We have an integrator who needs a scanner for one customer's X-ray room. It's two collaborative six-axis arms, each on its own straight track, one either side of a bench. One arm holds the X-ray source, the other the detector. The parts are long welded panels up to 200 mm thick, with their seams about 1 m above the floor. Both heads have to run in step along 1.6 m of panel in one pass, and travel at 0.4 m/s between passes. Each arm is rated for 5 kg, head included. Other sites will follow, so plan on 20 scanners a year.

The site is fixed. The bench is 450 mm wide and 800 mm high, and runs down the middle. We get 4.0 x 2.6 m of floor and a 900 mm doorway. The slab is up to 10 mm out of level and mustn't be drilled. Keep the whole thing under 300 kg. It's dry and indoors, so IP20 will do. Supply is 48 V. Tool faces are ISO 9409-1-50-4-M6. The arms' feet must also fit the customer's calibration stand: four M8 on a 132 mm circle and two 8 mm dowels on 128 mm. The source (70 kV, 1.5 kg, 30 W) and the detector module (0.45 kg, 10 W) are chosen, and both run on 24 V. The room's doors and stop button give two channels each; if any opens, the beam goes off and the tracks stop. No cable may swing about outside the arms.

The integrator does its own repairs, so any one arm joint must come out on site without rewiring the others. Aim for €60,000 in parts and assembly, not counting the source and detector module. How it's made, and by whom, is up to you.

---

The site settles the layout first. One common bed under both arms would keep them aligned, but it would be about 2 m wide and the door is 900 mm. So I make two separate tracks, each 674 mm wide over its feet, with centres 1,270 mm apart. That leaves 596 mm between the inner feet for the 450 mm bench.

The bench doesn't lie midway between them. If it did, the gap between the heads would lie 182 mm off the bench's middle, toward the detector. A 200 mm panel would then overhang the bench's edge by 57 mm, and a knock could tip it off. So both tracks stand 65 mm toward the source's side. The end beams are 540 mm long, which keeps the detector's feet 8 mm clear of the bench; at 584 mm they would run 14 mm into it.

**How long a track has to be**

The heads don't stand level with each other on their carriages: with the beam square on the detector, the source's carriage runs 192 mm behind on its own track. A 1.6 m pass therefore needs 1,792 mm of travel. I give each track 2,030 mm between buffers. The limit switches take 28 mm at each end, which leaves 1,974 mm, and 1,782 mm in step. Slides, belt clamps, buffers and end blocks use 525 mm at each end, so a track is 3,080 mm between its end beams and 3,260 mm over them.

For the drive I compare a ball screw with belts. A 25 mm screw with 25 mm lead, about 2.3 m long, whips at roughly 600 rpm, or 250 mm/s. That misses 0.4 m/s. A 40-tooth pulley of 5 mm pitch moves a belt 200 mm a turn, and 3,000 rpm through 20:1 gives 500 mm/s. I use two 25 mm belts, one on each rail, so the carriage is pulled on both sides. Each returns inside its rail. The motor gives 1.27 × 20 × 0.85 = 21.6 N m, or 680 N at the 31.8 mm pitch radius. For about 70 kg of carriage, pedestal, arm and head that is ample.

The cross shaft between the pulleys could be one rigid bar, but then sawn rail ends would force its bearings out of line. It hangs in two jaw couplings instead. Rail ends 0.5° off square bend each by just under 1°, and they allow 1.1°. That margin is thin, so a track's two rails are sawn together.

Profiled ball rails would want a machined bed. To serve the cost aim I use extruded 6063 rails, 45 × 90 mm, with hardened 12 mm shafts screwed to their sides and open ball bushings. The bushings must also hold down. An arm stretched sideways puts about 107 N m on the carriage, or 437 N over the 245 mm between rails, against 343 N of weight on each. One rail is pulled upward by some 90 N. The bushings open sideways, toward the shaft's support, so they carry both up and down. One rail leads; on the other the bushings float 0.5 mm either way, so the rails needn't be perfectly parallel.

**Standing on a slab I can't drill**

Each track stands on four M16 levelling feet with rubber pads. A loaded track weighs about 123 kg, or 1,210 N, so holding 680 N needs a friction coefficient of 0.56. The motor's 2,000 N peak would shift it, so the drive has yet to be set to accelerate and brake at 4 m/s² at most. For 70 kg that takes 280 N, or a friction coefficient of 0.23. From 0.4 m/s a carriage then stops in 20 mm, within the 28 mm between limit switch and buffer.

The seams are at 1 m, so I put the shoulder axis at 1,007 mm, on a welded 6061 pedestal. Under 107 N m a 60 × 5 mm post, 423 mm long, would tilt enough to move a tool 850 mm out by 1.7 mm. A 140 × 5 mm tube brings that to about 0.1 mm. The pedestal stands on a riser box with the connectors, and four knobs and two dowels hold the box to the carriage. It lifts off for the doorway and goes back only one way round.

**The arms**

Finished arms would save work, but I couldn't run the heads' own wires through their joints or promise a joint swap. I build twelve joints to one scheme in two sizes. Each has a frameless motor, a hollow 101:1 strain wave gear with a crossed roller bearing, a brake, two encoders and its own drive board.

The links are 425 and 392.2 mm. The source's flange works about 600 mm from its arm's axis, so the elbow stays bent. Stretched level with 5 kg, the shoulder carries an estimated 107 N m. The large joint gives 108 rated and 150 peak, from a 1.4 N m motor (141 N m before gear losses). J1 has no gravity load and J3 has less than J2, and both get the same joint. In the wrist, 5 kg with its centre 60 mm from the flange acts 188 mm from J4: 9.2 N m against 11 rated, the rest being left for the wrist's own weight. J5 and J6 have shorter levers. The large brake slips at 195 N m, above the load and below the 284 N m that the gear bears for a moment.

Six large housings a scanner is 120 a year. A die casting tool wouldn't pay, and milling from the solid would waste most of the block, so they are sand cast in A356 and bored. The small ones are cast too. The links are drawn tubes bonded to turned rings; the 86 × 3 mm upper tube sees 195 N m / 15,700 mm³ = 12 MPa when a brake slips. Lids are printed in PA12. Motors, gears, bearings, belts, couplings and connectors are bought.

**Wires, beam and doors**

The arm's 48 V, bus and run line go from board to board through the hollow shafts. Beside them runs the head's harness: loose cores for 24 V, 0 V and earth, an Ethernet pair, and on the source's arm an enable loop. It has a connector under every lid, so one joint comes out with its own length of harness. A short sleeved lead, which never flexes, goes from the tool flange to the head.

A safety relay in the source's riser takes the two door and stop channels. It opens the enable loop, and 0.1 s later the source's 24 V. The same channels run to the control cabinet, which stands apart and isn't part of this design; it has to stop the tracks and remove their torque. The room is dry, so the belts can lie open. The slides pass 2 mm above the cross ties, which would trap a finger, so nobody may be inside with the tracks live. Shut doors don't prove the room empty, so the cabinet must keep tracks and beam off until a search button inside has been pressed, the doors are shut and a reset is given from outside.

**Assembly and service**

Guides and slides go on the rails first, then ties, end blocks, belts and beams. The pedestal is clamped on, and the arm is built up from its base, joint by joint. Radial screws join the links, under a PTFE strip and a rubber ring. With a lid off, every plug on the board is in reach from above.

**Check against the brief**

The model that follows doesn't yet have the cable chains. I won't release it until they are in and the control cabinet has the search button's circuit.

- Pass in step: met, 1,782 mm.
- Speed: met by calculation, 500 mm/s.
- Panel thickness: met, with 247 mm between collimator and detector on scan lines 947 and 1,071 mm above the floor, which bracket the 1 m seams. The middle of that gap lies 117 mm off the bench's middle, toward the detector, so a 200 mm panel reaches out to 217 mm, and the bench's edge is at 225 mm.
- Bench: met, with 596 mm between feet, 8 mm of it free on the detector's side, and the lowest head at 886 mm on the lower line.
- Floor: met, 3,417 × 2,261 mm over beams and straight arm leads. On the source's side that reaches 1,196 mm from the bench's middle, of the 1,300 mm there.
- Doorway: met, 674 mm for a track with its pedestal off.
- Level: met; the feet can rise 21 mm.
- Undrilled slab: to be tested, since it hangs on the pads' grip. In a power cut the motor's brake falls in without the 4 m/s² limit, so its force must be worked out against that grip too.
- Mass: not shown for the whole. The estimate is 245 kg without the control cabinet and the cable chains, which leaves 55 kg for them; their mass has to be added up.
- IP20, tool face and foot pattern: met. Vent holes are 4.4 mm wide at most, against 12.5 mm; the flange has four M6 on 50 mm, and the foot four M8 on 132 mm and two 8 mm dowels on 128 mm.
- 48 V: met for the arms' and tracks' drives. The 24 V for the heads, track switches, riser fans and safety relay has to come from the control cabinet.
- Payload: met only up to 60 mm from the flange. The source head's centre is at 122 mm, where the wrist bears 3.8 kg, and that head is estimated at 3.7 kg. The shoulder at full stretch has almost no continuous margin either. Arm and head must be weighed, and J2's and J4's loads worked out from that, the wrist's own weight included; if they exceed the ratings, the head must get lighter or the joint stronger.
- Doors and stop: to be tested on site, together with the control cabinet, whose circuit for stopping the tracks must be designed first.
- Cables: met on the arms, where they run inside. Missed at the carriages: the arm's lead and the riser's cables travel with each one, unguided. Each track must get a cable chain along its outer side, which either fits in the 226 mm that the doorway leaves or comes off for it. Its bend, its trough and its bracket on the carriage have to be worked out.
- Joint swap: met by the connectors under the lids. The life of the twisting cores is untested, and needs a bench test before release.
- Cost: not costed, so €60,000 isn't shown; parts and assembly have to be priced. Extruded rails, shaft guides, sand castings and one joint scheme serve it.

One more thing to measure is rail sag. The rails have feet only at their ends, so a carriage rides lower in mid-span, and the taught lines may need correcting for it. I have to work the sag out before release, also with an arm stretched sideways; if correcting can't make it up, the rails need feet in mid-span.

design.py (build123d, millimetres) builds the pieces and their assembly, and ends with product, the parts list, where each made piece names the folder of its shop programs. Part 1 of 5:

FILE: design.py
"""Twin-cobot X-ray scanner: two belt tracks, each with a carriage, a pedestal and a six-axis arm; one arm holds the tube, the other the detector."""
import math
from collections import defaultdict, namedtuple
from functools import cache

from build123d import *


# ------------------------------------------------------------------ stations and pose
TRACKS = {"A": (-570, 0), "B": (700, 157)}  # middle of the near beam's inner face; x = 0 is the bench's middle
TURNED = {"A": 180, "B": 0}  # riser and arm base: connectors and lead point outward
POSE = {"A": (117, 207, 41, -202, 90, 153), "B": (-106, 200, -80, -150, -90, 16)}  # J1 to J6
CARRIAGE_Y = 1748  # from the near beam

# In a scan the beam stays square on the detector's window: B runs behind A, and the joints turn from the pose by these angles.
SCAN_Y, SCAN_LAG = (-1000, 300), 192
SCAN = {
    "low": {"A": (0, -5.5, -6.1, -11.6, 0, 0), "B": (0, 0, 0, 0, 0, 0)},
    "high": {"A": (0, 3.6, 9, 12.6, 0, 0), "B": (0, -6.1, -11.3, -17.4, 0, 0)},
    "slanted": {"A": (-11.5, 7.6, -3.6, -10.9, -1.2, 31.4), "B": (-2, 5.9, -37.7, -43.8, 9.2, 21)}}

# ------------------------------------------------------------------ track
CELL = 45  # grid of the slotted profiles
SLOT = ((4.1, 0), (4.1, 3.5), (7.5, 3.5), (7.5, 8), (3.5, 13))  # half a T-slot 8: half width, depth
CORE_D, PROFILE_R, PROFILE_WALL, PROFILE_WEB, VOID = 6.8, 2, 3, 12, 9
TRACK_Z, TRACK_L, RAIL_X = 95, 3080, 122.5  # underside; between the beams; rail centres
BEAM_L, TIE_Y = 540, (570, 1540, 2510)
WASHER, WASHER_SEAT, BEAM_DOWEL_X = (16, 8.4, 1.6), (17, 14.5), 10  # ISO 7089 under the beams' bolts; diameter and depth of its seat
BRACKET_T, BRACKET_R, BRACKET_OUT, FOOT_OUT, FOOT_M, FOOT_D, FOOT_TOP, FOOT_PAD = 8, 12, 60, 41, 16, 52, 132, 3  # angle 90 x 60 x 8
BLOCK_L, BLOCK_H, BLOCK_HALF, COVER_T = 115, 122, 31, 10
BLOCK_IN = BLOCK_HALF - COVER_T  # half the width of the pulley's room
RAIL_L, TIE_L = TRACK_L - 2 * BLOCK_L, 2 * RAIL_X - CELL
AXIS_Y, AXIS_Z = 56, 1.5 * CELL  # pulley axis from the beam; pulley and guide axes above the underside
ROOM_L, ROOM_H, ROOM_R, ROOM_Y = 80, 71, 12, 61  # the pulley's room
SIDE_MOUNT = 20  # two spare threads in each side of an end block: before, behind and above the axis
BELT_W, BELT_T, BELT_PITCH, BELT_SLOT = 25, 1.6, 5, (30, 8, 3.5)  # HTD 5M; drawn without its teeth
TEETH, PULLEY_R, GAP_D, GAP_R, PULLEY_W, PULLEY_FLANGE = 40, 31.25, 3.5, 30.85, (27, 32), 67  # widths between and over the flanges
HUB_D, HUB_TIGHT, HUB_COLLAR = 28, 0.03, (31, 4)
HUB_KEY_W, HUB_KEY_FLOOR, HUB_KEY_TOP = 8, 10.9, 16.1  # the pulley's low key, DIN 6885-3 8 x 5
SHAFT_D, STUB_D, KEY_W, KEY_H, KEY_L, KEY_TOP = 30, 16, 5, 5, 25, 10.3  # keys DIN 6885 5 x 5
KEY_FLOOR = STUB_D / 2 - 3
COUPLING_HUB, COUPLING_GAP, COUPLING_KEY_L, COUPLING_JAW = 22, 12, 18, 45  # lengths; angle of a jaw and of a spider's lobe
BUFFER = (45, 18, 20)  # two take a carriage's 9 J at full speed in about 11 mm
BUFFER_Z, BEAM_SCREW_X = 110, -15.5
GUIDE_X, GUIDE_D, GUIDE_BASE, GUIDE_OVER, GUIDE_SHORT, GUIDE_ROW = 39, 12, (4, 30), 40, 135, 11
GUIDE_PITCH, GUIDE_FIRST, GUIDE_COUNT, LEDGE = 100, 75, 27, (2, 3)  # a guide's screws, in two rows by turns, and the ledge that it stands on
GUIDE_HOLE = 4.8  # ISO 273 coarse, as the first and last screw lie 2600 apart
GUIDE_SCREWS = [(GUIDE_FIRST + GUIDE_PITCH * k, (-1) ** k * GUIDE_ROW) for k in range(GUIDE_COUNT)]
LEDGE_Z = AXIS_Z - GUIDE_BASE[1] / 2
MOTOR_D, MOTOR_L, MOTOR_OUT, MOTOR_DROP, MOTOR_END, MOTOR_PLATE = 84, 212, 45, 10, 18, 4
MOTOR_STUB, MOTOR_PILOT = 32, 2  # motor's stub inside the gear's hollow output; the gear's spigot inside the cover
MOTOR_X, MOTOR_PLUG, MOTOR_PLUG_W = BLOCK_HALF + MOTOR_OUT, (-MOTOR_L + 10, AXIS_Z - MOTOR_DROP - MOTOR_D / 2 - 12), 24
SWITCH, SWITCH_LUG, SWITCH_LEAD_D, SLOT_FLOOR = (7, 30, SLOT[-1][1]), (8, 6), 2.5, 2 * CELL - SLOT[-1][1]  # sunk in a rail's top slot
SWITCHES = ((173, 1), (300, 1), (2907, -1))  # limit (28 before the buffer), home, limit, and the way that each one's lead leaves
SWITCH_WAY, SWITCH_WAY_Y, SWITCH_WAY_Z = 8, TRACK_L + MOTOR_PLUG[0], 82  # their leads' hole in the rail's side

# ------------------------------------------------------------------ carriage, riser, pedestal
SLIDE_W, SLIDE_L, SLIDE_T, SLIDE_Y, WIPER_T = 156, 172, 33, 110, 4
LEG_IN, LEG_Z, LEG_H, LEG_SCREW = 30, 47, 70, (43, 55)  # from the rail's middle and underside
SLIDE_Z = LEG_Z + LEG_H
BUSH_D, BUSH_L, LEG_BORE, WIPER_SCREW = 22, 32, 21, (43, 100)  # open ball bushing 12 x 22 x 32
LEG_GAP, LEG_FLOAT, FLOAT_SEAT_L, SPACER_BORE, SPACER_GAP = 16, 0.5, BUSH_L + 0.5, 17, 11
SPACER_L = SLIDE_L - 2 * BUSH_L - 0.6  # leaves the bushings free between the wipers
BUSH_HOLE, DOG, DOG_SCREW_L, DOG_WELL = (3, 2.2), (2, 2), 8, (7, 3.3)  # a bushing's fixing hole, the screw's point in it and its head's well, as diameter and depth
CLAMP_W, CLAMP_L, CLAMP_T, LUG_L, LUG_TOP, LUG_SCREW, CLAMP_NOSE = 45, 190, 12, 12, 130, (12, 123.5), 3
SHIM_T = WIPER_T
CLAMP_Z = AXIS_Z + PULLEY_R + BELT_T  # the belt's back
JAW_L, JAW_T, JAW_Y, JAW_SCREW, JAW_WAY, JAW_GAP, JAW_DEEP = 50, 9.5, 155, (17.7, 15), 28.4, 3, 2.2
CARRIAGE, CARRIAGE_R, CARRIAGE_T, FLOOR_T, KNOB_AT, CARRIAGE_SCREW = 400, 14, 10, 12, 167, 28
CARRIAGE_FLOAT, CARRIAGE_WELL = 10, (16, 4.6)  # holes and wells of the slides' screws
RISER_DOWEL_AT, RISER_DOWEL_HOLE, EARTH_AT = ((0, -165), (20, 165)), 8.1, (70, 85)
FLOOR_Z = TRACK_Z + SLIDE_Z + SLIDE_T + CARRIAGE_T + FLOOR_T  # top of the riser's floor
RISER_W, RISER_L, RISER_H, RISER_T, RISER_R = 240, 386, 125, 10, 3
VENT, VENT_T, VENT_D, VENT_SCREW, FAN, FAN_SCREW = 118, 1.5, 88, 53, (92, 25), 41.25
HOOD_AT, HOOD, HOOD_SEAT = (58, 39), (108, 54, 65), (86, 36, 5)
HOOD_FLANGE, HOOD_BASE, HOOD_CUT, HOOD_SCREW = (113, 43, 4), (93, 43, 24), (82, 35), (51.5, 16)  # bulkhead housing, size 16B: four M4 on 103 x 32
PANEL_AT, PANEL, PANEL_CUT, PANEL_SCREW, CUT_R = (58, 102), (155, 42, 27), (110, 14), 70, 6
PANEL_HUMP, PANEL_HUMP_X, GLAND_AT, GLAND_D, LEVER = (46, 9), 40, (-118, 21), 38, (96, 34, 7)
RELAY, RELAY_LUG, RELAY_AT, RISER_CLIP_AT = (45, 100, 75), (12, 3), (-70, -85), (75, -115)
TOP_W, TOP_L, TOP_T, TOP_R, TOP_HOLE = 244, 390, 8, 10, 100
HANDLE_Y, HANDLE_L, HANDLE_H, HANDLE_D = 164, 120, 42, 12
BASE_Z, COLUMN_D, COLUMN_WALL, CROWN_D, CROWN_T, CROWN_BORE, CROWN_SPIGOT = 845, 140, 5, 149, 22, 100, 6
COLUMN_L = BASE_Z - FLOOR_Z - RISER_H - TOP_T - CROWN_T
GUSSET_H, GUSSET_FOOT, GUSSET_TIP, GUSSET_T, SOCKET_DOWN, BLANK_DOWN = 185, 30, 8, 8, 24, 56
SOCKET_D, SOCKET_FLANGE, SOCKET_CAP_H, SOCKET_NOSE = 36, 6, 12, (24, 9)

# ------------------------------------------------------------------ arm
SHOULDER_Z, SHOULDER_OUT, UPPER_ARM, ELBOW_BACK, FOREARM = 162.5, 137.8, 425, 131.8, 392.2
WRIST_1, WRIST_2, WRIST_3 = 126.7, 99.7, 99.6
GAP, PLAY, GLUE, TUBE_GLUE, LEAD = 0.5, 0.04, 0.06, 0.3, 0.5  # seam gap; clearance of a pilot, of a bonded seat, of a bond in a drawn tube; lead-in chamfer
# All ball bearings are sealed on both sides (2RS). The turning inner ring is tight; the outer ring slides in its seat, up to a lip.
SEAT_FIT, SEAT_PLAY, END_PLAY = 0.01, 0.01, 0.2  # a journal over its bore (k6); a seat over its ring (H7); room that keeps a pair from being pinched
CLOSE = 0.02  # clearance of what centres an encoder
BREAK = 0.3  # chamfer on a cut edge that a hand meets

# A seam: a collar slides over a spigot, radial screws join them, a slide ring and a flat ring hide the screws.
Seam = namedtuple("Seam", "name outside band bore width lip ring screw count")
SEAM_LARGE = Seam("Large", 116, 111, 100, 11.5, 3, 10, (4, 12), 8)
SEAM_ELBOW = Seam("Elbow", 86, 81, 72, 11.5, 3, 9, (4, 10), 6)
SEAM_SMALL = Seam("Small", 76, 71, 62, 9.5, 2.5, 7, (3, 10), 6)
SLIDE_RING_T, SEAM_PLAY, STRETCH = 1, 0.1, 0.02  # a flat ring is made about 2 % under its seat


class Large:
    """J1 to J3. Heights along the axis from the port's centre line, the lid upward."""
    name, seam, radius, port, mouth = "Large", SEAM_LARGE, 58, 57, 66.3
    rim, slope, room, core, pocket, pocket_x, blend = 39.5, 19, 54, 47, 97, 28, 6
    lid = ((0, 19, 59), (8, 15, 58.2), (16, 11, 55.5), (22, 7.5, 49), (26, 5.5, 34), (27.2, 5, 14))  # rise, tilt, radius
    face, case, case_d, body_d, output_d, cup_d = -63.5, (-59, -47, -26), 107, 88, 82, 62  # strain wave gear, size 25
    case_pcd, case_screw, case_count = 97, (4, 20), 12
    flange_pcd, flange_screw, flange_count, web, rim_bore, pilot_d, dowel = 68, (5, 16), 8, 7, 84, 40, (4, 10)
    hollow, journal, end_d, seat_d, shaft_bore, flats = (18, 16), 25, 24, 30, 19, 22.6
    tight, grommet, seal, bush = 0.035, (6, 1), (26, 4), (26, 4)  # the wave generator's press fit; length and wall; outside and width; flange and length
    bearing, bearing_d, bearing_w = "6805", 37, 7
    shield_t, stator_d, stator_bore, stack, winding, bulkhead = 4, 85, 52, (-14, 6), 4, (11, 19)
    star_z, star_t, star_d, star_root, star_tip, hub_h, hub_pitch, disc_d, disc_z = 23, 2, 48, 36, 8, 9, 1, 46, 7
    spring_t, spring_free, spring_fitted, spring_force, slip = 0.7, 1.6, 1.1, 490, 195  # slip: N m on the joint, whose gear bears 284 for a moment
    solenoid, pin_d, stroke, solenoid_screw, pin_force, pull_watts = (22, 14, 11), 4, 3.5, (3, 8), 2, 12
    posts, post_r, board_r, board_flat, magnet_d, socket_x = (18, 12), 45, 50, 44, 38, 28
    lead_r, lead_d, lead_hole, motor_plug, motor_plug_r, pin_hole = 33, 4.5, 13, (4.5, 11.2), 37.2, 1.9
    wire_x, wire_d, lanes, plug_d, pole_pitch, pole_hole = 50.5, 3.2, (-2.4, 2.2), 13, 6, 2.4
    gear, rated, peak, motor_torque, motor_kt, amps, plug_amps = 25, 108, 150, 1.4, 0.125, 16, (30, 60)  # 46 V give the peak torque at full speed
    grams = {"case": 620, "output": 520, "generator": 160, "stator": 470, "rotor": 190, "solenoid": 22, "pin": 2.5, "spring": 2.2}


class Small:
    """J4 to J6, built like the large joint."""
    name, seam, radius, port, mouth = "Small", SEAM_SMALL, 38, 37.3, 44
    rim, slope, room, core, pocket, pocket_x, blend = 27, 18, 34.5, 28.5, 59, 17, 5
    lid = ((0, 18, 39), (8.5, 13.5, 38.5), (17, 9, 37), (23, 6.5, 32.5), (26.5, 5, 22), (27.4, 5, 9))
    face, case, case_d, body_d, output_d, cup_d = -41.5, (-38, -28, -18), 68, 54, 50, 36  # strain wave gear, size 14
    case_pcd, case_screw, case_count = 61, (3, 16), 6
    flange_pcd, flange_screw, flange_count, web, rim_bore, pilot_d, dowel = 40, (3, 10), 6, 5, 50, 24, (3, 8)
    hollow, journal, end_d, seat_d, shaft_bore, flats = (12, 10), 17, 16, 20, 12.6, 15
    tight, grommet, seal, bush = 0.02, (6, 0.6), (18, 3), (20, 3)
    bearing, bearing_d, bearing_w = "6803", 26, 5
    shield_t, stator_d, stator_bore, stack, winding, bulkhead = 3, 50, 31, (-8, 3.5), 3, (7.5, 13.5)
    star_z, star_t, star_d, star_root, star_tip, hub_h, hub_pitch, disc_d, disc_z = 17, 1.5, 31, 23, 6, 8.5, 0.75, 32, 6
    spring_t, spring_free, spring_fitted, spring_force, slip = 0.35, 0.85, 0.6, 130, 35  # the gear bears 54 for a moment
    solenoid, pin_d, stroke, solenoid_screw, pin_force, pull_watts = (13, 9, 8.5), 3, 3, (2, 6), 0.6, 6
    posts, post_r, board_r, board_flat, magnet_d, socket_x = (16, 10), 27.5, 31.5, 27, 24, 17
    lead_r, lead_d, lead_hole, motor_plug, motor_plug_r, pin_hole = 19, 3, 8.5, (3.5, 7.2), 23.2, 1.25
    wire_x, wire_d, lanes, plug_d, pole_pitch, pole_hole = 31, 2.2, (-2, 1.6), 8, 3.6, 1.25
    gear, rated, peak, motor_torque, motor_kt, amps, plug_amps = 14, 11, 28, 0.3, 0.1, 4, (15, 20)
    grams = {"case": 190, "output": 150, "generator": 26, "stator": 110, "rotor": 35, "solenoid": 8, "pin": 0.9, "spring": 0.4}


# A housing: its joint size, how much longer its barrel is, and where its port ends.
Housing = namedtuple("Housing", "name size drop tip")
HOUSING_LARGE = Housing("Large housing", Large, 0, SHOULDER_OUT - Large.mouth - GAP)
HOUSING_W3 = Housing("Wrist 3 housing", Small, 0, WRIST_2 - Small.mouth - GAP)
HOUSING_W1 = Housing("Wrist 1 housing", Small, 14, HOUSING_W3.tip)
HOUSING_W2 = Housing("Wrist 2 housing", Small, 0, WRIST_1 - Small.mouth - HOUSING_W1.drop - GAP)
POST_ANGLES, BRAKE_ANGLE, COIL_ANGLE, MOTOR_ANGLE, LEAD_ANGLE, WRIST_ANGLE, RETAINER_ANGLE = (60, 180, 300), 120, 148, 270, 345, 215, 150
STAR_POINTS, STAR_UNDERCUT, STAR_FILLET = 4, 15, 0.8
HUB_JOURNAL, HUB_RUN_OUT, HUB_PILOT, HUB_SCREW_Z, TOMMY_D = 3.5, 1.5, 5.5, 2.5, 2  # from the hub's foot
MAGNET_T, MAGNET_GAP, RETAINER_H, RETAINER_LIP, RETAINER_SCREW_Z, SHAFT_FLAT = 2.5, 3, 7, 1.4, 5, (0.3, 4)  # from the magnet ring's underside; the flat's depth and length
BOARD_T, BOARD_NOTCH, BUSH_WALL, BUSH_TIGHT, DISC_T, PILOT_H, PLUG_H, SIGNAL_D = 1.6, 2, 1, 0.04, 0.8, 2.5, 7, 2.2
SINGLE_D, PAIR_D, HARNESS_BEND, HEAD_LEAD_D = 1, 2, 6.7, 5  # the head's harness: a core, a twisted pair of them, their bends, and all in a sleeve
INLINE_D, INLINE_L, INLINE_NOSE = 6, 10, (4.4, 4)  # either half of its connectors passes a shaft's grommet beside the arm's wires
CLIP_BORE, CLIP_WALL, CLIP_H, CLIP_W, CLIP_MOUTH, CLIP_AXIS = 5.8, 0.8, 9.5, 6, 5.2, (-6.7, 0, 6.4)
LID_WALL, LID_LIP, LID_RING = 2.4, 2.7, (0.6, 1.5, 0.5)  # the ring round the crown: share of the radius, width, depth
TAPER, TAPER_SLOPE = 0.1, 5  # lead-in of a press fit on the motor shaft: depth, and length for each unit of it
GASKET_T, GASKET_SET = 2, 1.5  # closed-cell foam; its room along the axis, which on the slanted rim squeezes it 29 %

BASE_D, BASE_RIM, BASE_BORE, BASE_PCD, BASE_SEAT, BASE_LEAD_Z = 151, 22, 110, 132, 18, 11  # four M8 on 132, two dowels 8
BASE_POCKET, BASE_POCKET_R = 16, 67  # the bolts' pockets: width, centre of their round ends
BASE_TIP = SHOULDER_Z - Large.mouth - GAP
LEAD_D, LEAD_L, LEAD_PLUG, MARKER_AT, MARKER_L = 14, 335, (28, 85), 288, 28
UPPER_D, FORE_D, TUBE_WALL, TUBE_LAP = 86, 74, 3, 22
FLARE_LARGE, FLARE_ELBOW, FLARE_SMALL = 24, 16, 8  # length of each tube's end ring
UPPER_L = UPPER_ARM - 2 * (HOUSING_LARGE.tip + FLARE_LARGE)
ELBOW_TIP, ELBOW_WALL, ELBOW_SIDE = 71.5, 5, 57  # forearm collar from J3; wall; radius at J3
FORE_L = FOREARM - ELBOW_TIP - FLARE_ELBOW - HOUSING_W1.tip - FLARE_SMALL
TOOL_TIP = WRIST_3 - Small.mouth - GAP
TOOL_D, TOOL_PCD, TOOL_RECESS, TOOL_BODY, TOOL_FLOOR, TOOL_ROOM, TOOL_WAY = 63, 50, 31.5, 75, 16, 58, 12  # ISO 9409-1-50-4-M6
TOOL_BOARD_R, TOOL_POST, TOOL_POST_R, TOOL_SOCKET_Z, TOOL_SOCKET_ANGLE, TOOL_PLUG = 27, 6, 22, 38, 135, (6, 11.8, 5)
BULKHEAD_L, BULKHEAD_FLATS, BULKHEAD_HEAD = 10, 13, 5  # the M12 x 1 sockets of the head's lead

# ------------------------------------------------------------------ heads (from the tool face; z toward the wrist)
ADAPTER_T, HEAD_PLATE_T, PLATE_R, SOCKET_PLATE_T = 15, 8, 2, 2
GROMMET_RIM, HEAD_GROMMET_WALL, RAIL_GROMMET_WALL, KEY_HOLE = (1.5, 1.2), 2.5, 1.1, 7
HEAD_PILOT, HEAD_RECESS, WALL_DOWEL_Y = 3, 3.5, 34
HEAD_Z = -ADAPTER_T - HEAD_PLATE_T  # underside of either head's top plate
MOUNT, WEB_T, WEB_H, WEB_FOOT, STRIP_Y, STRIP_T, STRIP_SCREW_Y = (66, 80), 8, 68, (-28, -2), 105, 8, (55, 92)
DETECTOR_Y, DETECTOR_H, DETECTOR_HALF, DETECTOR_SPLIT, DETECTOR_R, DETECTOR_EDGE = (-98, 175), 80, 28, 16, (16, 36), 6
DETECTOR_Z = HEAD_Z - WEB_H - STRIP_T - DETECTOR_H / 2
DETECTOR_ROOM, DETECTOR_WALL, DETECTOR_FLOOR = (-80, 148), 9, 4
WINDOW_Y, WINDOW, RECESS, BADGE, SOCKETS = -6, (60, 22, 4), (-40, 48, 31, 3, 4), (62, 152, 36, 1, 17), (4, 12)  # recesses: from, to, high, deep, corner
RECESS_BEVEL = 2
MODULE_T, MODULE_SOCKET = 26, (6, 55, DETECTOR_Z + 15)
TUBE_X, TUBE_W, TUBE_H, TUBE_T, SIDE_T, GRILLE_T = (-68, 49), 88, 170, 8, 3, 1.5
CAP_H, CAP_EDGE, CAP_R, CAP_WALL = 32, 6, 8, 6
BEAM_Z, COLLIMATOR, APERTURE, BEAM_PORT, TUBE_FAN, TUBE_VENT_D = -164, (56, 27), 8, 20, (60, 15), 56
SOURCE_TOP, TERMINALS, TERMINALS_X = BEAM_Z + 107, (12, 36, 10), -42
LAMP_PLUG, LAMP_PLUG_AT = (6, 4, 8), (0, 12, TERMINALS[2] - 3)
TUBE_VENTS, LAMP_AT = (HEAD_Z - 48, HEAD_Z - 122), (-52, -31)

# ------------------------------------------------------------------ screws and holes
PITCH = {2: 0.4, 2.5: 0.45, 3: 0.5, 4: 0.7, 5: 0.8, 6: 1, 8: 1.25, 12: 1, 16: 1.5, 20: 1.5, 24: 1.5}  # from M12 on, connector threads
CLEAR = {2: 2.4, 3: 3.4, 4: 4.5, 5: 5.5, 6: 6.6, 8: 9}
CAP_HEAD = {2: 3.8, 3: 5.5, 4: 7, 5: 8.5, 6: 10, 8: 13}
BUTTON_HEAD = {3: 5.7, 4: 7.6, 5: 9.5, 6: 10.5, 8: 14}
KEY = {2: 1.5, 3: 2.5, 4: 3, 5: 4, 6: 5, 8: 6}
DIAMOND_LAND, DIAMOND_WAIST = 0.25, 0.7  # a diamond pin's lands, and its width between them, as shares of its diameter
SUNK_HEAD, SUNK_BELOW, POINT = 2.24, 0.3, 0.3  # ISO 10642 head a diameter; head under the face; drill point a diameter
X, Y, Z = Vector(1, 0, 0), Vector(0, 1, 0), Vector(0, 0, 1)
BOTH = (-1, 1)
Holes = namedtuple("Holes", "kind d depth way spots through head sink", defaults=(True, 0, 0))


def plain(d, depth, way, spots, through=True):
    return Holes("drill", d, depth, way, spots, through)


def tapped(m, depth, way, spots, through=False):
    return Holes("tap", m, depth, way, spots, through)


def reamed(d, depth, way, spots, through=False):
    return Holes("ream", d, depth, way, spots, through)


def sunk(m, depth, way, spots):
    return Holes("sink", CLEAR[m], depth, way, spots, True, round(SUNK_HEAD * m + 2 * SUNK_BELOW, 2))


def bored(m, depth, way, spots, sink):
    return Holes("bore", CLEAR[m], depth, way, spots, True, math.ceil(CAP_HEAD[m] + 1), sink)


def polar(r, angle, z=0):
    return (r * math.cos(math.radians(angle)), r * math.sin(math.radians(angle)), z)


def circle_of(pcd, count, z, start=0):
    return [polar(pcd / 2, start + 360 * k / count, z) for k in range(count)]


def pilot_of(h):
    """Diameter and depth that are drilled before a tap or reamer."""
    if h.kind == "tap":
        return round(h.d - PITCH[h.d], 2), h.depth + 3 * PITCH[h.d]
    return h.d - (0.15 if h.d < 12 else 0.25) * (h.kind == "ream"), h.depth


def hole_shape(h):
    r, (pilot, deep) = h.d / 2, pilot_of(h)
    mouth = {"sink": [(h.head / 2, 0), (r, h.head / 2 - r)], "bore": [(h.head / 2, 0), (h.head / 2, h.sink), (r, h.sink)]}.get(h.kind, [(r, 0)])
    foot = [(0, h.depth)] if h.through else [(pilot / 2, h.depth), (pilot / 2, deep)] * (deep > h.depth) + [(0, deep + POINT * pilot)]
    return Solid.revolve(Face(Wire.make_polygon([(x, 0, z) for x, z in [(0, 0), *mouth, (r, h.depth), *foot]])), 360, Axis.Z)


def drill(table):
    """Cuts a table of holes into the part that is being built."""
    for h in table:
        add([Plane(spot, z_dir=h.way).location * hole_shape(h) for spot in h.spots], mode=Mode.SUBTRACT)


def outline(*points, plane=Plane.XZ):
    """A closed sketch through the points; a third number is the radius of the arc that leads to that point."""
    with BuildSketch(plane) as sketch:
        with BuildLine():
            for a, b in zip(points, points[1:] + points[:1]):
                RadiusArc(a[:2], b[:2], b[2]) if len(b) > 2 else Line(a[:2], b[:2])
        make_face()
    return sketch.sketch


def ring(outside, bore, z0, z1, lead=0):
    """The section of a plain ring, with a lead-in at both ends of its bore."""
    r = bore / 2
    inside = [(r + lead, z1), (r, z1 - lead), (r, z0 + lead), (r + lead, z0)] if lead else [(r, z1), (r, z0)]
    return outline((outside / 2, z0), (outside / 2, z1), *inside)


def panel(plane, w, h, r=0, at=(0, 0)):
    """A rectangular sketch, with round corners if r is given."""
    with BuildSketch(plane) as sketch:
        with Locations(at):
            RectangleRounded(w, h, r) if r else Rectangle(w, h)
    return sketch.sketch


def discs(plane, d, *spots):
    with BuildSketch(plane) as sketch:
        with Locations(*(spots or [(0, 0)])):
            Circle(d / 2)
    return sketch.sketch


def hexagon(plane, across):
    with BuildSketch(plane) as sketch:
        RegularPolygon(across / 2, 6, major_radius=False)
    return sketch.sketch


def across_y(y):
    """The plane square to Y at y, in x and z; it extrudes toward -y."""
    return Plane.XZ.offset(-y)


# ================================================================== track
def slotted(w, h, slots):
    """A profile's outline about its middle, less its T-slots (x, z, angle of the face)."""
    with BuildSketch() as section:
        RectangleRounded(w, h, PROFILE_R)
        for x, z, angle in slots:
            with Locations(Location((x, z), angle)):
                Polygon(*SLOT, *[(-a, b) for a, b in SLOT[::-1]], align=None, mode=Mode.SUBTRACT)
    return section.sketch


def square_profile(cells):
    """The section of the 45 x 45 and 90 x 90 profiles. Webs join the large one's four cores, and bear the pull of bolts that cross it. Their voids are"""
    half, lines = cells * CELL / 2, [(k - (cells - 1) / 2) * CELL for k in range(cells)]
    corner, arm = half - PROFILE_WALL - VOID / 2, CELL - 2 * (SLOT[2][0] + PROFILE_WALL)
    with BuildSketch() as section:
        add(slotted(2 * half, 2 * half, [slot for s in lines for slot in ((s, -half, 0), (half, s, 90), (s, half, 180), (-half, s, 270))]))
        with Locations(*[(a, b) for a in lines for b in lines]):
            Circle(CORE_D / 2, mode=Mode.SUBTRACT)
        with GridLocations(2 * corner, 2 * corner, 2, 2):
            RectangleRounded(VOID, VOID, 2, mode=Mode.SUBTRACT)
        if cells > 1:
            web, skin = (CELL + PROFILE_WEB) / 2, half - PROFILE_WALL
            with PolarLocations((web + skin) / 2, 4):
                RectangleRounded(skin - web, arm, 2, mode=Mode.SUBTRACT)
            RectangleRounded(CELL - PROFILE_WEB, CELL - PROFILE_WEB, 2, mode=Mode.SUBTRACT)
    return section.sketch


@cache
def rail_section():
    """45 x 90 about its middle: a bare pad and a ledge for each guide, and a way for the belt's return run. Its voids are"""
    half, low, pad = CELL / 2, -CELL / 2, CELL / 2 - 5
    way = [(pad, -12.5), (pad, 20.5), (6.5, 20.5), (4, 16.5)]
    upper = [(6.5, 24), (pad, 24), (pad, CELL - PROFILE_WALL), (10.5, CELL - PROFILE_WALL), (10.5, 36), (5.5, 29.5)]
    with BuildSketch() as section:
        add(slotted(CELL, 2 * CELL, [(0, -CELL, 0), (half, low, 90), (0, CELL, 180), (-half, low, 270)]))
        add(outline(*way, *[(-a, b) for a, b in way[::-1]], plane=Plane.XY), mode=Mode.SUBTRACT)
        for s in BOTH:
            add(outline(*[(s * a, b) for a, b in upper][::s], plane=Plane.XY), mode=Mode.SUBTRACT)
        with Locations((-half, LEDGE_Z - CELL), (half, LEDGE_Z - CELL)):
            Rectangle(2 * LEDGE[0], LEDGE[1], align=(Align.CENTER, Align.MAX))
        with Locations((0, low)):
            Circle(CORE_D / 2, mode=Mode.SUBTRACT)
        with Locations(*[(s * (half - PROFILE_WALL - VOID / 2), PROFILE_WALL + VOID / 2 - CELL) for s in BOTH]):
            RectangleRounded(VOID, VOID, 2, mode=Mode.SUBTRACT)
    return section.sketch


RAIL_ENDS, SWITCH_SCREW = ((0, Y), (RAIL_L, -Y)), (SWITCH[1] + SWITCH_LUG[0]) / 2
RAIL_HOLES = [
    *[tapped(8, 26, way, [(0, y, CELL / 2)]) for y, way in RAIL_ENDS],
    *[reamed(6, 11, way, [(0, y, AXIS_Z)]) for y, way in RAIL_ENDS],
    *[tapped(4, 5, -s * X, [(s * CELL / 2, y, AXIS_Z + s * z) for y, z in GUIDE_SCREWS], True) for s in BOTH],
    tapped(3, 7, -Z, [(0, y - t * SWITCH_SCREW - BLOCK_L, SLOT_FLOOR) for y, t in SWITCHES]),
    plain(SWITCH_WAY, CELL / 2 - SLOT[0][0], -X, [(CELL / 2, SWITCH_WAY_Y - BLOCK_L, SWITCH_WAY_Z)]),
    plain(CLEAR[8], CELL, X, [(-CELL / 2, y - BLOCK_L, CELL / 2) for y in TIE_Y])]


@cache
def make_rail():
    """A track's two are sawn together, to one length."""
    with BuildPart() as rail:
        extrude(Plane.XZ * Pos(0, CELL) * rail_section(), -RAIL_L)
        drill(RAIL_HOLES)
    return rail.part


BEAM_CORES = [(s * CELL / 2, CELL + t * CELL / 2) for s in BOTH for t in BOTH]
BEAM_BOLTS = [Holes("bore", CLEAR[8], 2 * CELL, Y, [(s * RAIL_X - BEAM_SCREW_X, -CELL, z) for s in BOTH for z in (CELL / 2, AXIS_Z)], True, *WASHER_SEAT)]
BEAM_ENDS = [tapped(8, 24, -s * X, [(s * BEAM_L / 2, y, z) for y, z in BEAM_CORES]) for s in BOTH]


@cache
def make_end_beam():
    with BuildPart() as beam:
        extrude(Plane.YZ * Pos(0, CELL) * square_profile(2), BEAM_L / 2, both=True)
        drill(BEAM_BOLTS + BEAM_ENDS)
    return beam.part


TIE_HOLES = [tapped(8, 24, -s * X, [(s * TIE_L / 2, 0, 0)]) for s in BOTH]


@cache
def make_cross_tie():
    with BuildPart() as tie:
        extrude(Plane.YZ * square_profile(1), TIE_L / 2, both=True)
        drill(TIE_HOLES)
    return tie.part


BRACKET_HOLES = [sunk(8, BRACKET_T, -X, [(BRACKET_T, y, z) for y, z in BEAM_CORES])]
FOOT_HOLE = [plain(FOOT_M + 1, BRACKET_T, -Z, [(FOOT_OUT, 0, BRACKET_T)])]


@cache
def make_foot_bracket():
    """Closes the beam's end and carries a foot. The beam's end face is x = 0."""
    t = BRACKET_T
    with BuildPart() as bracket:
        extrude(outline((0, 0), (BRACKET_OUT, 0), (BRACKET_OUT, t), (t, t), (t, 2 * CELL), (0, 2 * CELL)), CELL, both=True)
        fillet(bracket.edges().filter_by(Axis.Z).group_by(Axis.X)[-1], BRACKET_R)
        drill(BRACKET_HOLES + FOOT_HOLE)
    return bracket.part


# An end block lies from the beam (y = 0) to the rail (y = -BLOCK_L), with its cover on the +x side.
COVER_SCREWS = [(-y, z) for y in (10, BLOCK_L - 10) for z in (8, BLOCK_H - 9)]
COVER_DOWELS = [(BLOCK_IN, -BLOCK_L / 2, z) for z in (8, BLOCK_H - 9)]  # a round dowel below and a diamond pin above keep the two bearing seats in line
BLOCK_DOWELS, COVER_DOWEL_HOLES = ([reamed(6, 6.5, s * X, COVER_DOWELS)] for s in BOTH)
BLOCK_SIDE = [tapped(5, 13, -X, [(BLOCK_IN, y, z) for y, z in COVER_SCREWS])]
BLOCK_BACK = [bored(8, BLOCK_L, -Y, [(0, 0, CELL / 2)], 9), tapped(8, 16, -Y, [(BEAM_SCREW_X, 0, CELL / 2)]), tapped(8, ROOM_Y - ROOM_L / 2, -Y, [(BEAM_SCREW_X, 0, AXIS_Z)], True)]
BLOCK_FRONT = [reamed(6, 9, Y, [(0, -BLOCK_L, AXIS_Z)]), tapped(5, 9, Y, [(0, -BLOCK_L, BUFFER_Z)])]
BLOCK_BEAM_DOWEL = [reamed(8, 9, -Y, [(BEAM_DOWEL_X, 0, AXIS_Z)])]  # its dowel lies in the beam's upper slot, so the rail's load doesn't hang on friction
BLOCK_MOUNTS, COVER_MOUNTS = ([tapped(5, COVER_T, -s * X, [(s * BLOCK_HALF, t * SIDE_MOUNT - AXIS_Y, AXIS_Z + SIDE_MOUNT) for t in BOTH], True)] for s in BOTH)
BELT_RUNS = [AXIS_Z + s * ((ROOM_H - BELT_SLOT[1]) / 2 - 1) for s in BOTH]
SEAT_D, SEAT_LIP = Large.bearing_d + SEAT_PLAY, Large.bearing_d - 4  # the pulleys run in the same 6805 bearings as the large motors


def bearing_seat(side):
    """Seat, lead-in and shaft way of a pulley bearing, as a section about the pulley's axis. The cover's seat is the deeper."""
    r, foot = SEAT_D / 2, BLOCK_IN + Large.bearing_w + END_PLAY * (side > 0)
    points = [(BLOCK_IN, 0), (BLOCK_IN, r + LEAD), (BLOCK_IN + LEAD, r), (foot, r), (foot, SEAT_LIP / 2), (BLOCK_HALF, SEAT_LIP / 2), (BLOCK_HALF, 0)]
    return outline(*[(side * x, AXIS_Z + z) for x, z in points], plane=across_y(-AXIS_Y))


@cache
def make_end_block():
    with BuildPart() as block:
        extrude(panel(Plane.YZ.offset(-BLOCK_HALF), BLOCK_L, BLOCK_H, at=(-BLOCK_L / 2, BLOCK_H / 2)), BLOCK_HALF + BLOCK_IN)
        extrude(panel(Plane.YZ, ROOM_L, ROOM_H, ROOM_R, (-ROOM_Y, AXIS_Z)), BLOCK_IN, both=True, mode=Mode.SUBTRACT)
        revolve(bearing_seat(-1), Axis((0, -AXIS_Y, AXIS_Z), X), mode=Mode.SUBTRACT)
        for z in BELT_RUNS:
            extrude(panel(across_y(-ROOM_Y), *BELT_SLOT, (0, z)), BLOCK_L - ROOM_Y, mode=Mode.SUBTRACT)
        drill(BLOCK_SIDE + BLOCK_BACK + BLOCK_FRONT + BLOCK_DOWELS + BLOCK_BEAM_DOWEL + BLOCK_MOUNTS)
    return block.part


COVER_HOLES = [sunk(5, COVER_T, -X, [(BLOCK_HALF, y, z) for y, z in COVER_SCREWS])]


@cache
def make_block_cover():
    with BuildPart() as cover:
        extrude(panel(Plane.YZ.offset(BLOCK_IN), BLOCK_L, BLOCK_H, at=(-BLOCK_L / 2, BLOCK_H / 2)), COVER_T)
        revolve(bearing_seat(1), Axis((0, -AXIS_Y, AXIS_Z), X), mode=Mode.SUBTRACT)
        drill(COVER_HOLES + COVER_DOWEL_HOLES + COVER_MOUNTS)
    return cover.part


def pulley_hub_section(stock=0):
    """Two journals, and between their shoulders the pulley's seat and the collar that it is pressed against. Stock is left on them for grinding."""
    r, journal, seat, collar, foot = STUB_D / 2, (Large.journal + SEAT_FIT) / 2 + stock, (HUB_D + HUB_TIGHT) / 2 + stock, HUB_COLLAR[0] / 2, -PULLEY_W[1] / 2
    lead, taper, back = LEAD + stock, TAPER + stock, foot - HUB_COLLAR[1]
    end = [(r, BLOCK_HALF - LEAD), (r + LEAD, BLOCK_HALF), (journal - lead, BLOCK_HALF), (journal, BLOCK_HALF - lead), (journal, BLOCK_IN)]
    middle = [(seat - taper, BLOCK_IN), (seat, BLOCK_IN - taper * TAPER_SLOPE), (seat, foot), (collar, foot), (collar, back), (HUB_D / 2, back), (HUB_D / 2, -BLOCK_IN)]
    return outline(*end, *middle, *[(a, -b) for a, b in end[::-1]])


def keyway(z):
    return panel(Plane.XY.offset(z), KEY_TOP, KEY_W, at=(KEY_TOP / 2, 0))


def key_outline(z, length=KEY_L, width=KEY_W, floor=KEY_FLOOR):
    with BuildSketch(Plane.YZ.offset(floor)) as seat:
        with Locations((0, z)):
            SlotOverall(length, width, rotation=90)
    return seat.sketch


def hub_key_seat():
    return key_outline(0, KEY_L, HUB_KEY_W, -HUB_KEY_FLOOR)


@cache
def make_pulley_hub():
    """The pulley's key lies opposite the stub's"""
    with BuildPart() as hub:
        revolve(pulley_hub_section(), Axis.Z)
        extrude(keyway(0), BLOCK_HALF, both=True, mode=Mode.SUBTRACT)
        extrude(hub_key_seat(), -KEY_H, mode=Mode.SUBTRACT)
    return hub.part


@cache
def make_pulley():
    """HTD 5M, 40 teeth: 200 mm a turn. Its two flanges guide the belt. The press fit centres it, and the key takes the torque (54 MPa at half the drive's peak).
    The keyway lies under a gap between teeth, which puts both belts in phase"""
    inner, outer = (w / 2 for w in PULLEY_W)
    half = [(PULLEY_R, inner), (PULLEY_FLANGE / 2, inner + LEAD), (PULLEY_FLANGE / 2, outer), (HUB_D / 2, outer)]
    with BuildPart() as pulley:
        revolve(outline(*half, *[(a, -b) for a, b in half[::-1]]), Axis.Z)
        drill([plain(GAP_D, PULLEY_W[0], -Z, circle_of(2 * GAP_R, TEETH, inner))])
        extrude(panel(Plane.XY, HUB_KEY_TOP, HUB_KEY_W, at=(-HUB_KEY_TOP / 2, 0)), outer, both=True, mode=Mode.SUBTRACT)
    return pulley.part


# The cross shaft hangs in two jaw couplings, so each stub follows its own block's bearings: rail ends that are sawn 0.5 degrees off bend each coupling by just under 1 degree.
# They carry only the far pulley's share, under half of the drive's 21.6 N m (63.6 at the peak). Places along the shaft are from the track's middle.
COUPLING_AT = RAIL_X - BLOCK_HALF - GAP - COUPLING_HUB - COUPLING_GAP / 2
COUPLING_SCREW_Z = (COUPLING_GAP + COUPLING_HUB) / 2
COUPLING_KEYS = [COUPLING_AT + s * COUPLING_SCREW_Z for s in BOTH]
SHAFT_SHOULDER, SHAFT_END = COUPLING_AT - COUPLING_GAP / 2 - COUPLING_HUB, COUPLING_AT - COUPLING_GAP / 2 - GAP
STUB_START, STUB_ENDS = COUPLING_AT + COUPLING_GAP / 2 + GAP, (RAIL_X + BLOCK_HALF - 2, RAIL_X + BLOCK_HALF + MOTOR_PLATE + MOTOR_STUB)
SHAFT_KEYS = [(s * COUPLING_KEYS[0], COUPLING_KEY_L) for s in BOTH]


def cross_shaft_section():
    r, big = (STUB_D - CLOSE) / 2, SHAFT_D / 2
    end = [(big, SHAFT_SHOULDER - LEAD), (big - LEAD, SHAFT_SHOULDER), (r, SHAFT_SHOULDER), (r, SHAFT_END - 1), (r - 1, SHAFT_END), (0, SHAFT_END)]
    return outline(*end, *[(a, -b) for a, b in end[::-1]])


@cache
def make_cross_shaft():
    with BuildPart() as shaft:
        revolve(cross_shaft_section(), Axis.Z)
        for seat in SHAFT_KEYS:
            extrude(key_outline(*seat), KEY_H, mode=Mode.SUBTRACT)
    return shaft.part


def stub_section(motor):
    r, end = (STUB_D - PLAY) / 2, STUB_ENDS[motor]
    return outline((0, STUB_START), (r - 1, STUB_START), (r, STUB_START + 1), (r, end - 1), (r - 1, end), (0, end))


def stub_keys(motor):
    """Place and length of the keys for the coupling, the pulley's hub and the gear."""
    return [(COUPLING_KEYS[1], COUPLING_KEY_L), (RAIL_X, KEY_L)] + [(STUB_ENDS[1] - KEY_L / 2 - 4, KEY_L)] * motor


@cache
def make_stub(motor):
    """A sliding fit in the pulley's hub; the motor's runs on into the gear"""
    with BuildPart() as stub:
        revolve(stub_section(motor), Axis.Z)
        for seat in stub_keys(motor):
            extrude(key_outline(*seat), KEY_H, mode=Mode.SUBTRACT)
    return stub.part


def lobes(z, d, angles):
    """Sectors of a disc, each as wide as a coupling's jaw."""
    with BuildSketch(Plane.XY.offset(z)) as sketch:
        for angle in angles:
            Polygon((0, 0), *[polar(d, angle + s * COUPLING_JAW / 2)[:2] for s in BOTH], align=None)
        Circle(d / 2, mode=Mode.INTERSECT)
        Circle(STUB_D / 2 - 1, mode=Mode.SUBTRACT)
    return sketch.sketch


COUPLING_HOLES = [tapped(4, SHAFT_D / 2 - KEY_TOP, -X, [(SHAFT_D / 2, 0, COUPLING_SCREW_Z)], True)]


@cache
def make_coupling_hub():
    """As thick as the cross shaft. The coupling's middle is z = 0."""
    face = COUPLING_GAP / 2
    with BuildPart() as hub:
        revolve(ring(SHAFT_D, STUB_D, face, face + COUPLING_HUB, LEAD), Axis.Z)
        extrude(lobes(face, SHAFT_D, (COUPLING_JAW, COUPLING_JAW + 180)), 1 - COUPLING_GAP)
        extrude(discs(Plane.XY, STUB_D + 2), face, both=True, mode=Mode.SUBTRACT)
        extrude(keyway(face), COUPLING_HUB, mode=Mode.SUBTRACT)
        drill(COUPLING_HOLES)
    return hub.part


@cache
def make_coupling_spider():
    half = COUPLING_GAP / 2 - GAP
    with BuildPart() as spider:
        extrude(discs(Plane.XY, STUB_D + 1), half, both=True)
        extrude(lobes(0, SHAFT_D - 1, range(0, 360, 2 * COUPLING_JAW)), half, both=True)
    return spider.part


@cache
def make_key(*size):
    with BuildPart() as key:
        extrude(key_outline(0, *size), KEY_H)
    return key.part


@cache
def make_belt():
    """An open belt whose two ends lie in the clamps' jaws; it is drawn closed"""
    span = TRACK_L - 2 * AXIS_Y
    with BuildPart() as belt:
        with BuildSketch(Plane.YZ):
            SlotCenterToCenter(span, 2 * (PULLEY_R + BELT_T))
            SlotCenterToCenter(span, 2 * PULLEY_R, mode=Mode.SUBTRACT)
        extrude(amount=BELT_W / 2, both=True)
    return belt.part


@cache
def make_guide(short=0):
    """A hardened shaft on its low support, for the rail's +x side; the one beside the motor is shorter."""
    (t, w), side, neck = GUIDE_BASE, CELL / 2, 2.5
    with BuildPart() as guide:
        extrude(outline((side, -w / 2), (side + t, -w / 2), (side + t, -2 * neck), (GUIDE_X - 4, -neck), (GUIDE_X - 4, neck), (side + t, 2 * neck), (side + t, w / 2), (side, w / 2)), RAIL_L - short, dir=Y)
        extrude(discs(across_y(-GUIDE_OVER), GUIDE_D, (GUIDE_X, 0)), GUIDE_OVER + RAIL_L + (-short or GUIDE_OVER), dir=Y)
        drill([plain(GUIDE_HOLE, t, X, [(side, y, z) for y, z in GUIDE_SCREWS])])
    return guide.part


@cache
def make_buffer():
    w, h, t = BUFFER
    with BuildPart() as buffer:
        with BuildSketch():
            SlotOverall(w, h)
        extrude(amount=t)
        fillet(buffer.edges().group_by(Axis.Z)[-1], 2)
        extrude(discs(Plane.XY, 5), -7)
    return buffer.part


MOTOR_HOLES = [plain(CLEAR[5], MOTOR_PLATE, -X, [(BLOCK_HALF + MOTOR_PLATE, y, z) for y, z in COVER_SCREWS])]


@cache
def make_track_motor():
    """Servo, brake, encoder and right-angle gear in one round case, in the end block's frame. Its spigot centres it in the cover."""
    z = AXIS_Z - MOTOR_DROP
    with BuildPart() as motor:
        extrude(discs(across_y(-MOTOR_END), MOTOR_D, (MOTOR_X, z)), MOTOR_L)
        chamfer(motor.edges().filter_by(GeomType.CIRCLE), 1.5)
        extrude(panel(Plane.YZ.offset(BLOCK_HALF), BLOCK_L, BLOCK_H, at=(-BLOCK_L / 2, BLOCK_H / 2)), MOTOR_PLATE)
        extrude(discs(Plane.YZ.offset(BLOCK_HALF), 56, (-AXIS_Y, AXIS_Z)), MOTOR_OUT / 2)
        extrude(panel(Plane.XY.offset(MOTOR_PLUG[1]), MOTOR_PLUG_W, 30, 4, (MOTOR_X, MOTOR_PLUG[0])), 16)  # connector
        extrude(discs(Plane.YZ.offset(BLOCK_HALF), SEAT_LIP - PLAY, (-AXIS_Y, AXIS_Z)), -MOTOR_PILOT)
        extrude(discs(Plane.YZ.offset(BLOCK_HALF), HUB_D - 1, (-AXIS_Y, AXIS_Z)), MOTOR_PLATE, both=True, mode=Mode.SUBTRACT)
        extrude(discs(Plane.YZ.offset(BLOCK_HALF + MOTOR_PLATE - 0.1), SHAFT_D + 0.1, (-AXIS_Y, AXIS_Z)), MOTOR_STUB + 4.2, mode=Mode.SUBTRACT)
        drill(MOTOR_HOLES)
    return motor.part


@cache
def make_motor_output():
    """The gear's keyed hollow shaft, in the cross shaft's frame."""
    start = STUB_ENDS[1] - MOTOR_STUB
    with BuildPart() as output:
        extrude(discs(Plane.XY.offset(start), SHAFT_D), MOTOR_STUB + 4)
        extrude(discs(Plane.XY.offset(start), STUB_D), MOTOR_STUB + 1, mode=Mode.SUBTRACT)
        extrude(keyway(start), MOTOR_STUB + 1, mode=Mode.SUBTRACT)
    return output.part


@cache
def make_foot():
    r, stem = FOOT_D / 2, FOOT_M / 2
    with BuildPart() as foot:
        revolve(outline((0, FOOT_PAD), (r, FOOT_PAD), (r, 12), (r - 6, 18), (stem + 3, 22), (stem + 3, 32), (stem, 32), (stem, FOOT_TOP - 1), (stem - 1, FOOT_TOP), (0, FOOT_TOP)), Axis.Z)
    return foot.part


@cache
def make_foot_pad():
    """The foot's rubber sole: its grip has to hold the track still under the drive's rated 680 N, which is to be tested."""
    with BuildPart() as pad:
        revolve(outline((0, 0), (FOOT_D / 2 - FOOT_PAD, 0), (FOOT_D / 2, FOOT_PAD), (0, FOOT_PAD)), Axis.Z)
    return pad.part


@cache
def make_track_switch():
    """An inductive switch, flush with the rail's top, so that nothing can be pinched against it. The belt clamp's jaw, which the taut belt lifts a little, passes 1.2 above it."""
    (w, length, h), (lug, t) = SWITCH, SWITCH_LUG
    with BuildPart() as switch:
        extrude(panel(Plane.XY, w, length, 1), h)
        extrude(panel(Plane.XY, w, length + lug, 1, (0, -lug / 2)), t)
        drill([plain(CLEAR[3], t, Z, [(0, -SWITCH_SCREW, 0)])])
    return switch.part


# ================================================================== carriage (x from the rail's middle, z from its underside)
SLIDE_LEG_HOLES = [bored(6, SLIDE_T, -Z, [(s * LEG_SCREW[0], t * LEG_SCREW[1], SLIDE_Z + SLIDE_T) for s in BOTH for t in BOTH], 7)]
SLIDE_TOP_HOLES = [tapped(8, 18, -Z, [(0, t * CARRIAGE_SCREW, SLIDE_Z + SLIDE_T) for t in BOTH])]
SLIDE_END_HOLES = [tapped(6, 16, -t * Y, [(s * LUG_SCREW[0], t * SLIDE_L / 2, LUG_SCREW[1]) for s in BOTH]) for t in BOTH]

@cache
def slide_section():
    with BuildSketch() as section:
        RectangleRounded(SLIDE_W, SLIDE_T, 1)
        for x, w, z, h in ((63, 22, 0, 25), (26.5, 15, 0, 25), (12, 6, 5.5, 14)):
            with Locations((-x, z), (x, z)):
                RectangleRounded(w, h, 2, mode=Mode.SUBTRACT)
    return section.sketch


@cache
def make_slide_plate():
    with BuildPart() as plate:
        extrude(Plane.XZ * Pos(0, SLIDE_Z + SLIDE_T / 2) * slide_section(), SLIDE_L / 2, both=True)
        drill(SLIDE_LEG_HOLES + SLIDE_TOP_HOLES + SLIDE_END_HOLES)
    return plate.part


LEG_SEAT = [reamed(BUSH_D, SLIDE_L, -Y, [(GUIDE_X, SLIDE_L / 2, AXIS_Z)], True)]
BUSH_Y = [t * (SLIDE_L - BUSH_L) / 2 for t in BOTH]
BUSH_SCREWS = [tapped(4, AXIS_Z - LEG_Z - BUSH_D / 2 + 0.2, Z, [(GUIDE_X, y, LEG_Z) for y in BUSH_Y], True)]  # on the leading rail they hold the open bushings and take up their play
DOG_WELLS = Holes("bore", 3 - PITCH[3], AXIS_Z - LEG_Z, Z, [(GUIDE_X, y, LEG_Z) for y in BUSH_Y], True, *DOG_WELL)
DOG_HOLES = [tapped(3, AXIS_Z - LEG_Z - DOG_WELL[1] - BUSH_D / 2 + 0.2, Z, [(GUIDE_X, y, LEG_Z + DOG_WELL[1]) for y in BUSH_Y], True)]
LEG_HOLES = [tapped(6, 16, -Z, [(LEG_SCREW[0], t * LEG_SCREW[1], SLIDE_Z) for t in BOTH]), *[tapped(4, 10, -t * Y, [(WIPER_SCREW[0], t * SLIDE_L / 2, WIPER_SCREW[1])]) for t in BOTH]]


@cache
def leg_section():
    w = SLIDE_W / 2 - LEG_IN
    with BuildSketch() as section:
        with Locations((LEG_IN + w / 2, LEG_Z + LEG_H / 2)):
            RectangleRounded(w, LEG_H, 1)
        with Locations((GUIDE_X, AXIS_Z)):
            Circle(LEG_BORE / 2, mode=Mode.SUBTRACT)
        with Locations((LEG_IN, AXIS_Z)):
            Rectangle(10, LEG_GAP, mode=Mode.SUBTRACT)
        with Locations((SLIDE_W / 2, LEG_Z + LEG_H / 3), (SLIDE_W / 2, LEG_Z + 2 * LEG_H / 3)):
            RectangleRounded(5, 8, 1, mode=Mode.SUBTRACT)
        with Locations((63, LEG_Z + LEG_H / 2)):
            RectangleRounded(17, LEG_H - 10, 2, mode=Mode.SUBTRACT)
    return section.sketch


def floating_seat(y):
    with BuildSketch(across_y(y)) as seat:
        with Locations((GUIDE_X, AXIS_Z)):
            SlotCenterToCenter(2 * LEG_FLOAT, BUSH_D)
    return seat.sketch


@cache
def make_slide_leg(floating=False):
    """One rail leads the carriage: its legs are set to its width before their screws are tightened. On the other the bushings only carry, and float sideways in oblong seats.
    There a screw seats on its head, and its dog point stands free in the bushing's fixing hole: it keeps the opening toward the guide's support, and clamps nothing."""
    with BuildPart() as leg:
        extrude(Plane.XZ * leg_section(), SLIDE_L / 2, both=True)
        drill(LEG_SEAT + LEG_HOLES + ([DOG_WELLS, *DOG_HOLES] if floating else BUSH_SCREWS))
        for t in BOTH:
            lead = [(0, 0), (BUSH_D / 2 + LEAD, 0), (BUSH_D / 2, LEAD), (0, LEAD)]
            revolve(outline(*[(GUIDE_X + r, t * (SLIDE_L / 2 - y)) for r, y in lead], plane=Plane.XY.offset(AXIS_Z)), Axis((GUIDE_X, 0, AXIS_Z), Y), mode=Mode.SUBTRACT)
            if floating:
                extrude(floating_seat(t * SLIDE_L / 2), t * FLOAT_SEAT_L, mode=Mode.SUBTRACT)
    return leg.part


@cache
def spacer_section():
    lip = GUIDE_X - LEG_IN
    with BuildSketch() as section:
        Circle(BUSH_D / 2 - 0.2)
        Rectangle(lip, LEG_GAP - 0.4, align=(Align.MAX, Align.CENTER))
        Circle(SPACER_BORE / 2, mode=Mode.SUBTRACT)
        Rectangle(BUSH_D, SPACER_GAP, align=(Align.MAX, Align.CENTER), mode=Mode.SUBTRACT)
        with Locations((-lip, 0)):
            Rectangle(BUSH_D, BUSH_D, align=(Align.MAX, Align.CENTER), mode=Mode.SUBTRACT)
    return section.sketch


@cache
def make_bushing_spacer():
    # It keeps a leg's two bushings apart, and its lips lie in the leg's gap
    with BuildPart() as spacer:
        extrude(Plane.XZ * spacer_section(), SPACER_L / 2, both=True)
    return spacer.part


@cache
def make_ball_bushing():
    """Open toward -x, over 80 degrees; its fixing hole faces down."""
    with BuildPart() as bushing:
        with BuildSketch(Plane.XZ):
            Circle((BUSH_D - PLAY) / 2)
            Circle((GUIDE_D + PLAY) / 2, mode=Mode.SUBTRACT)
            Polygon((0, 0), polar(BUSH_D, 140)[:2], polar(BUSH_D, 220)[:2], align=None, mode=Mode.SUBTRACT)
        extrude(amount=BUSH_L / 2, both=True)
        drill([plain(*BUSH_HOLE, Z, [(0, 0, -BUSH_D / 2)])])
    return bushing.part


WIPER_HOLES = [sunk(4, WIPER_T, -Y, [(s * WIPER_SCREW[0], WIPER_T, WIPER_SCREW[1]) for s in BOTH])]


@cache
def make_wiper():
    """Closes a slide's end, keeps its bushings in and scrapes the shafts; the belt clamp's shim lies in its notch, and lifts out there."""
    high = LEG_H + SLIDE_T
    with BuildPart() as wiper:
        with BuildSketch(across_y(WIPER_T)):
            with Locations((0, LEG_Z + high / 2)):
                RectangleRounded(SLIDE_W, high, 1)
            with Locations((0, LEG_Z)):
                RectangleRounded(2 * LEG_IN, 2 * (LEG_H - 5), 3, mode=Mode.SUBTRACT)
            with Locations((0, AXIS_Z)):
                Rectangle(2 * GUIDE_X, 10, mode=Mode.SUBTRACT)
            with Locations((-GUIDE_X, AXIS_Z), (GUIDE_X, AXIS_Z)):
                SlotCenterToCenter(2 * LEG_FLOAT, GUIDE_D + 0.6, mode=Mode.SUBTRACT)
            with Locations((0, 2 * LUG_TOP - SLIDE_Z + GAP)):
                Rectangle(CLAMP_W + 2 * GAP, LUG_TOP - AXIS_Z, align=(Align.CENTER, Align.MAX), mode=Mode.SUBTRACT)
        extrude(amount=WIPER_T)
        drill(WIPER_HOLES)
    return wiper.part


JAW_SPOTS = [(s * JAW_SCREW[0], JAW_Y + t * JAW_SCREW[1]) for s in BOTH for t in BOTH]
CLAMP_HOLES = [sunk(4, CLAMP_T, -Z, [(x, y, CLAMP_Z + CLAMP_T) for x, y in JAW_SPOTS])]
LUG_HOLES = [plain(CLEAR[6], LUG_L, Y, [(s * LUG_SCREW[0], 0, LUG_SCREW[1]) for s in BOTH])]


@cache
def make_tension_shim():
    """The belt is cut to a tooth."""
    with BuildPart() as shim:
        with BuildSketch(across_y(SHIM_T)):
            with Locations((0, (LUG_TOP + SLIDE_Z) / 2)):
                RectangleRounded(CLAMP_W, LUG_TOP - SLIDE_Z, 1)
            with Locations(*[(s * LUG_SCREW[0], SLIDE_Z) for s in BOTH]):
                SlotCenterToCenter(2 * (LUG_SCREW[1] - SLIDE_Z), CLEAR[6], rotation=90, mode=Mode.SUBTRACT)
        extrude(amount=SHIM_T)
    return shim.part


@cache
def make_belt_clamp():
    """Lies on the belt's back; the screws through its lug draw the belt taut, until the lug sits on its shim. Its nose meets the buffer."""
    top = CLAMP_Z + CLAMP_T
    with BuildPart() as clamp:
        extrude(outline((0, CLAMP_Z), (CLAMP_L, CLAMP_Z), (CLAMP_L, top), (LUG_L, top), (LUG_L, LUG_TOP), (0, LUG_TOP), plane=Plane.YZ), CLAMP_W / 2, both=True)
        fillet(clamp.edges().group_by(Axis.Y)[-1].sort_by(Axis.Z)[-1], CLAMP_NOSE)
        drill(CLAMP_HOLES + LUG_HOLES)
    return clamp.part


JAW_HOLES = [tapped(4, JAW_T, -Z, [(x, y, CLAMP_Z) for x, y in JAW_SPOTS], True)]
JAW_GAPS = [JAW_Y - JAW_L / 2 + BELT_PITCH * k for k in range(1, JAW_L // BELT_PITCH)]


@cache
def make_clamp_jaw():
    """Takes nine of the belt's teeth"""
    with BuildPart() as jaw:
        extrude(panel(Plane.XY.offset(CLAMP_Z), CLAMP_W, JAW_L, at=(0, JAW_Y)), -JAW_T)
        extrude(panel(Plane.XY.offset(CLAMP_Z), JAW_WAY, JAW_L, at=(0, JAW_Y)), -BELT_T, mode=Mode.SUBTRACT)
        with BuildSketch(Plane.XY.offset(CLAMP_Z)):
            with Locations(*[(0, y) for y in JAW_GAPS]):
                SlotCenterToCenter(BELT_W, JAW_GAP)
        extrude(amount=-BELT_T - JAW_DEEP, mode=Mode.SUBTRACT)
        drill(JAW_HOLES)
    return jaw.part


# ================================================================== riser and pedestal (z from the top of the riser's floor)
KNOBS = [(s * KNOB_AT, t * KNOB_AT) for s in BOTH for t in BOTH]
RISER_DOWELS = [(x, y, -FLOOR_T) for x, y in RISER_DOWEL_AT]  # take J1's torque, and put a pedestal that was lifted off back in its place, one way round only
CARRIAGE_HOLES = [  # the slides' screws have room all round, and are tightened where the rails set the slides
    Holes("bore", CARRIAGE_FLOAT, CARRIAGE_T, -Z, [(s * RAIL_X, t * SLIDE_Y + u * CARRIAGE_SCREW, -FLOOR_T) for s in BOTH for t in BOTH for u in BOTH], True, *CARRIAGE_WELL),
    tapped(8, CARRIAGE_T, -Z, [(x, y, -FLOOR_T) for x, y in KNOBS], True), reamed(8, CARRIAGE_T, -Z, RISER_DOWELS, True)]
CARRIAGE_WINDOW = (150, 280, 30)


@cache
def make_carriage_plate():
    with BuildPart() as plate:
        extrude(panel(Plane.XY.offset(-FLOOR_T), CARRIAGE, CARRIAGE, CARRIAGE_R), -CARRIAGE_T)
        extrude(panel(Plane.XY.offset(-FLOOR_T), *CARRIAGE_WINDOW), -CARRIAGE_T, mode=Mode.SUBTRACT)
        drill(CARRIAGE_HOLES)
    return plate.part


SIDE_X, END_Y = (RISER_W - RISER_T) / 2, (RISER_L - RISER_T) / 2
SIDE_TOP, SIDE_FOOT, END_TOP, END_FOOT, DOOR_Z = (-160, -54, 54, 160), (-160, 0, 160), (-100, 0, 100), (-80, 80), (12, RISER_H - 12)
TOP_SPOTS = [(s * SIDE_X, y) for s in BOTH for y in SIDE_TOP] + [(x, t * END_Y) for t in BOTH for x in END_TOP]
FOOT_SPOTS = [(s * SIDE_X, y) for s in BOTH for y in SIDE_FOOT] + [(x, END_Y) for x in END_FOOT]
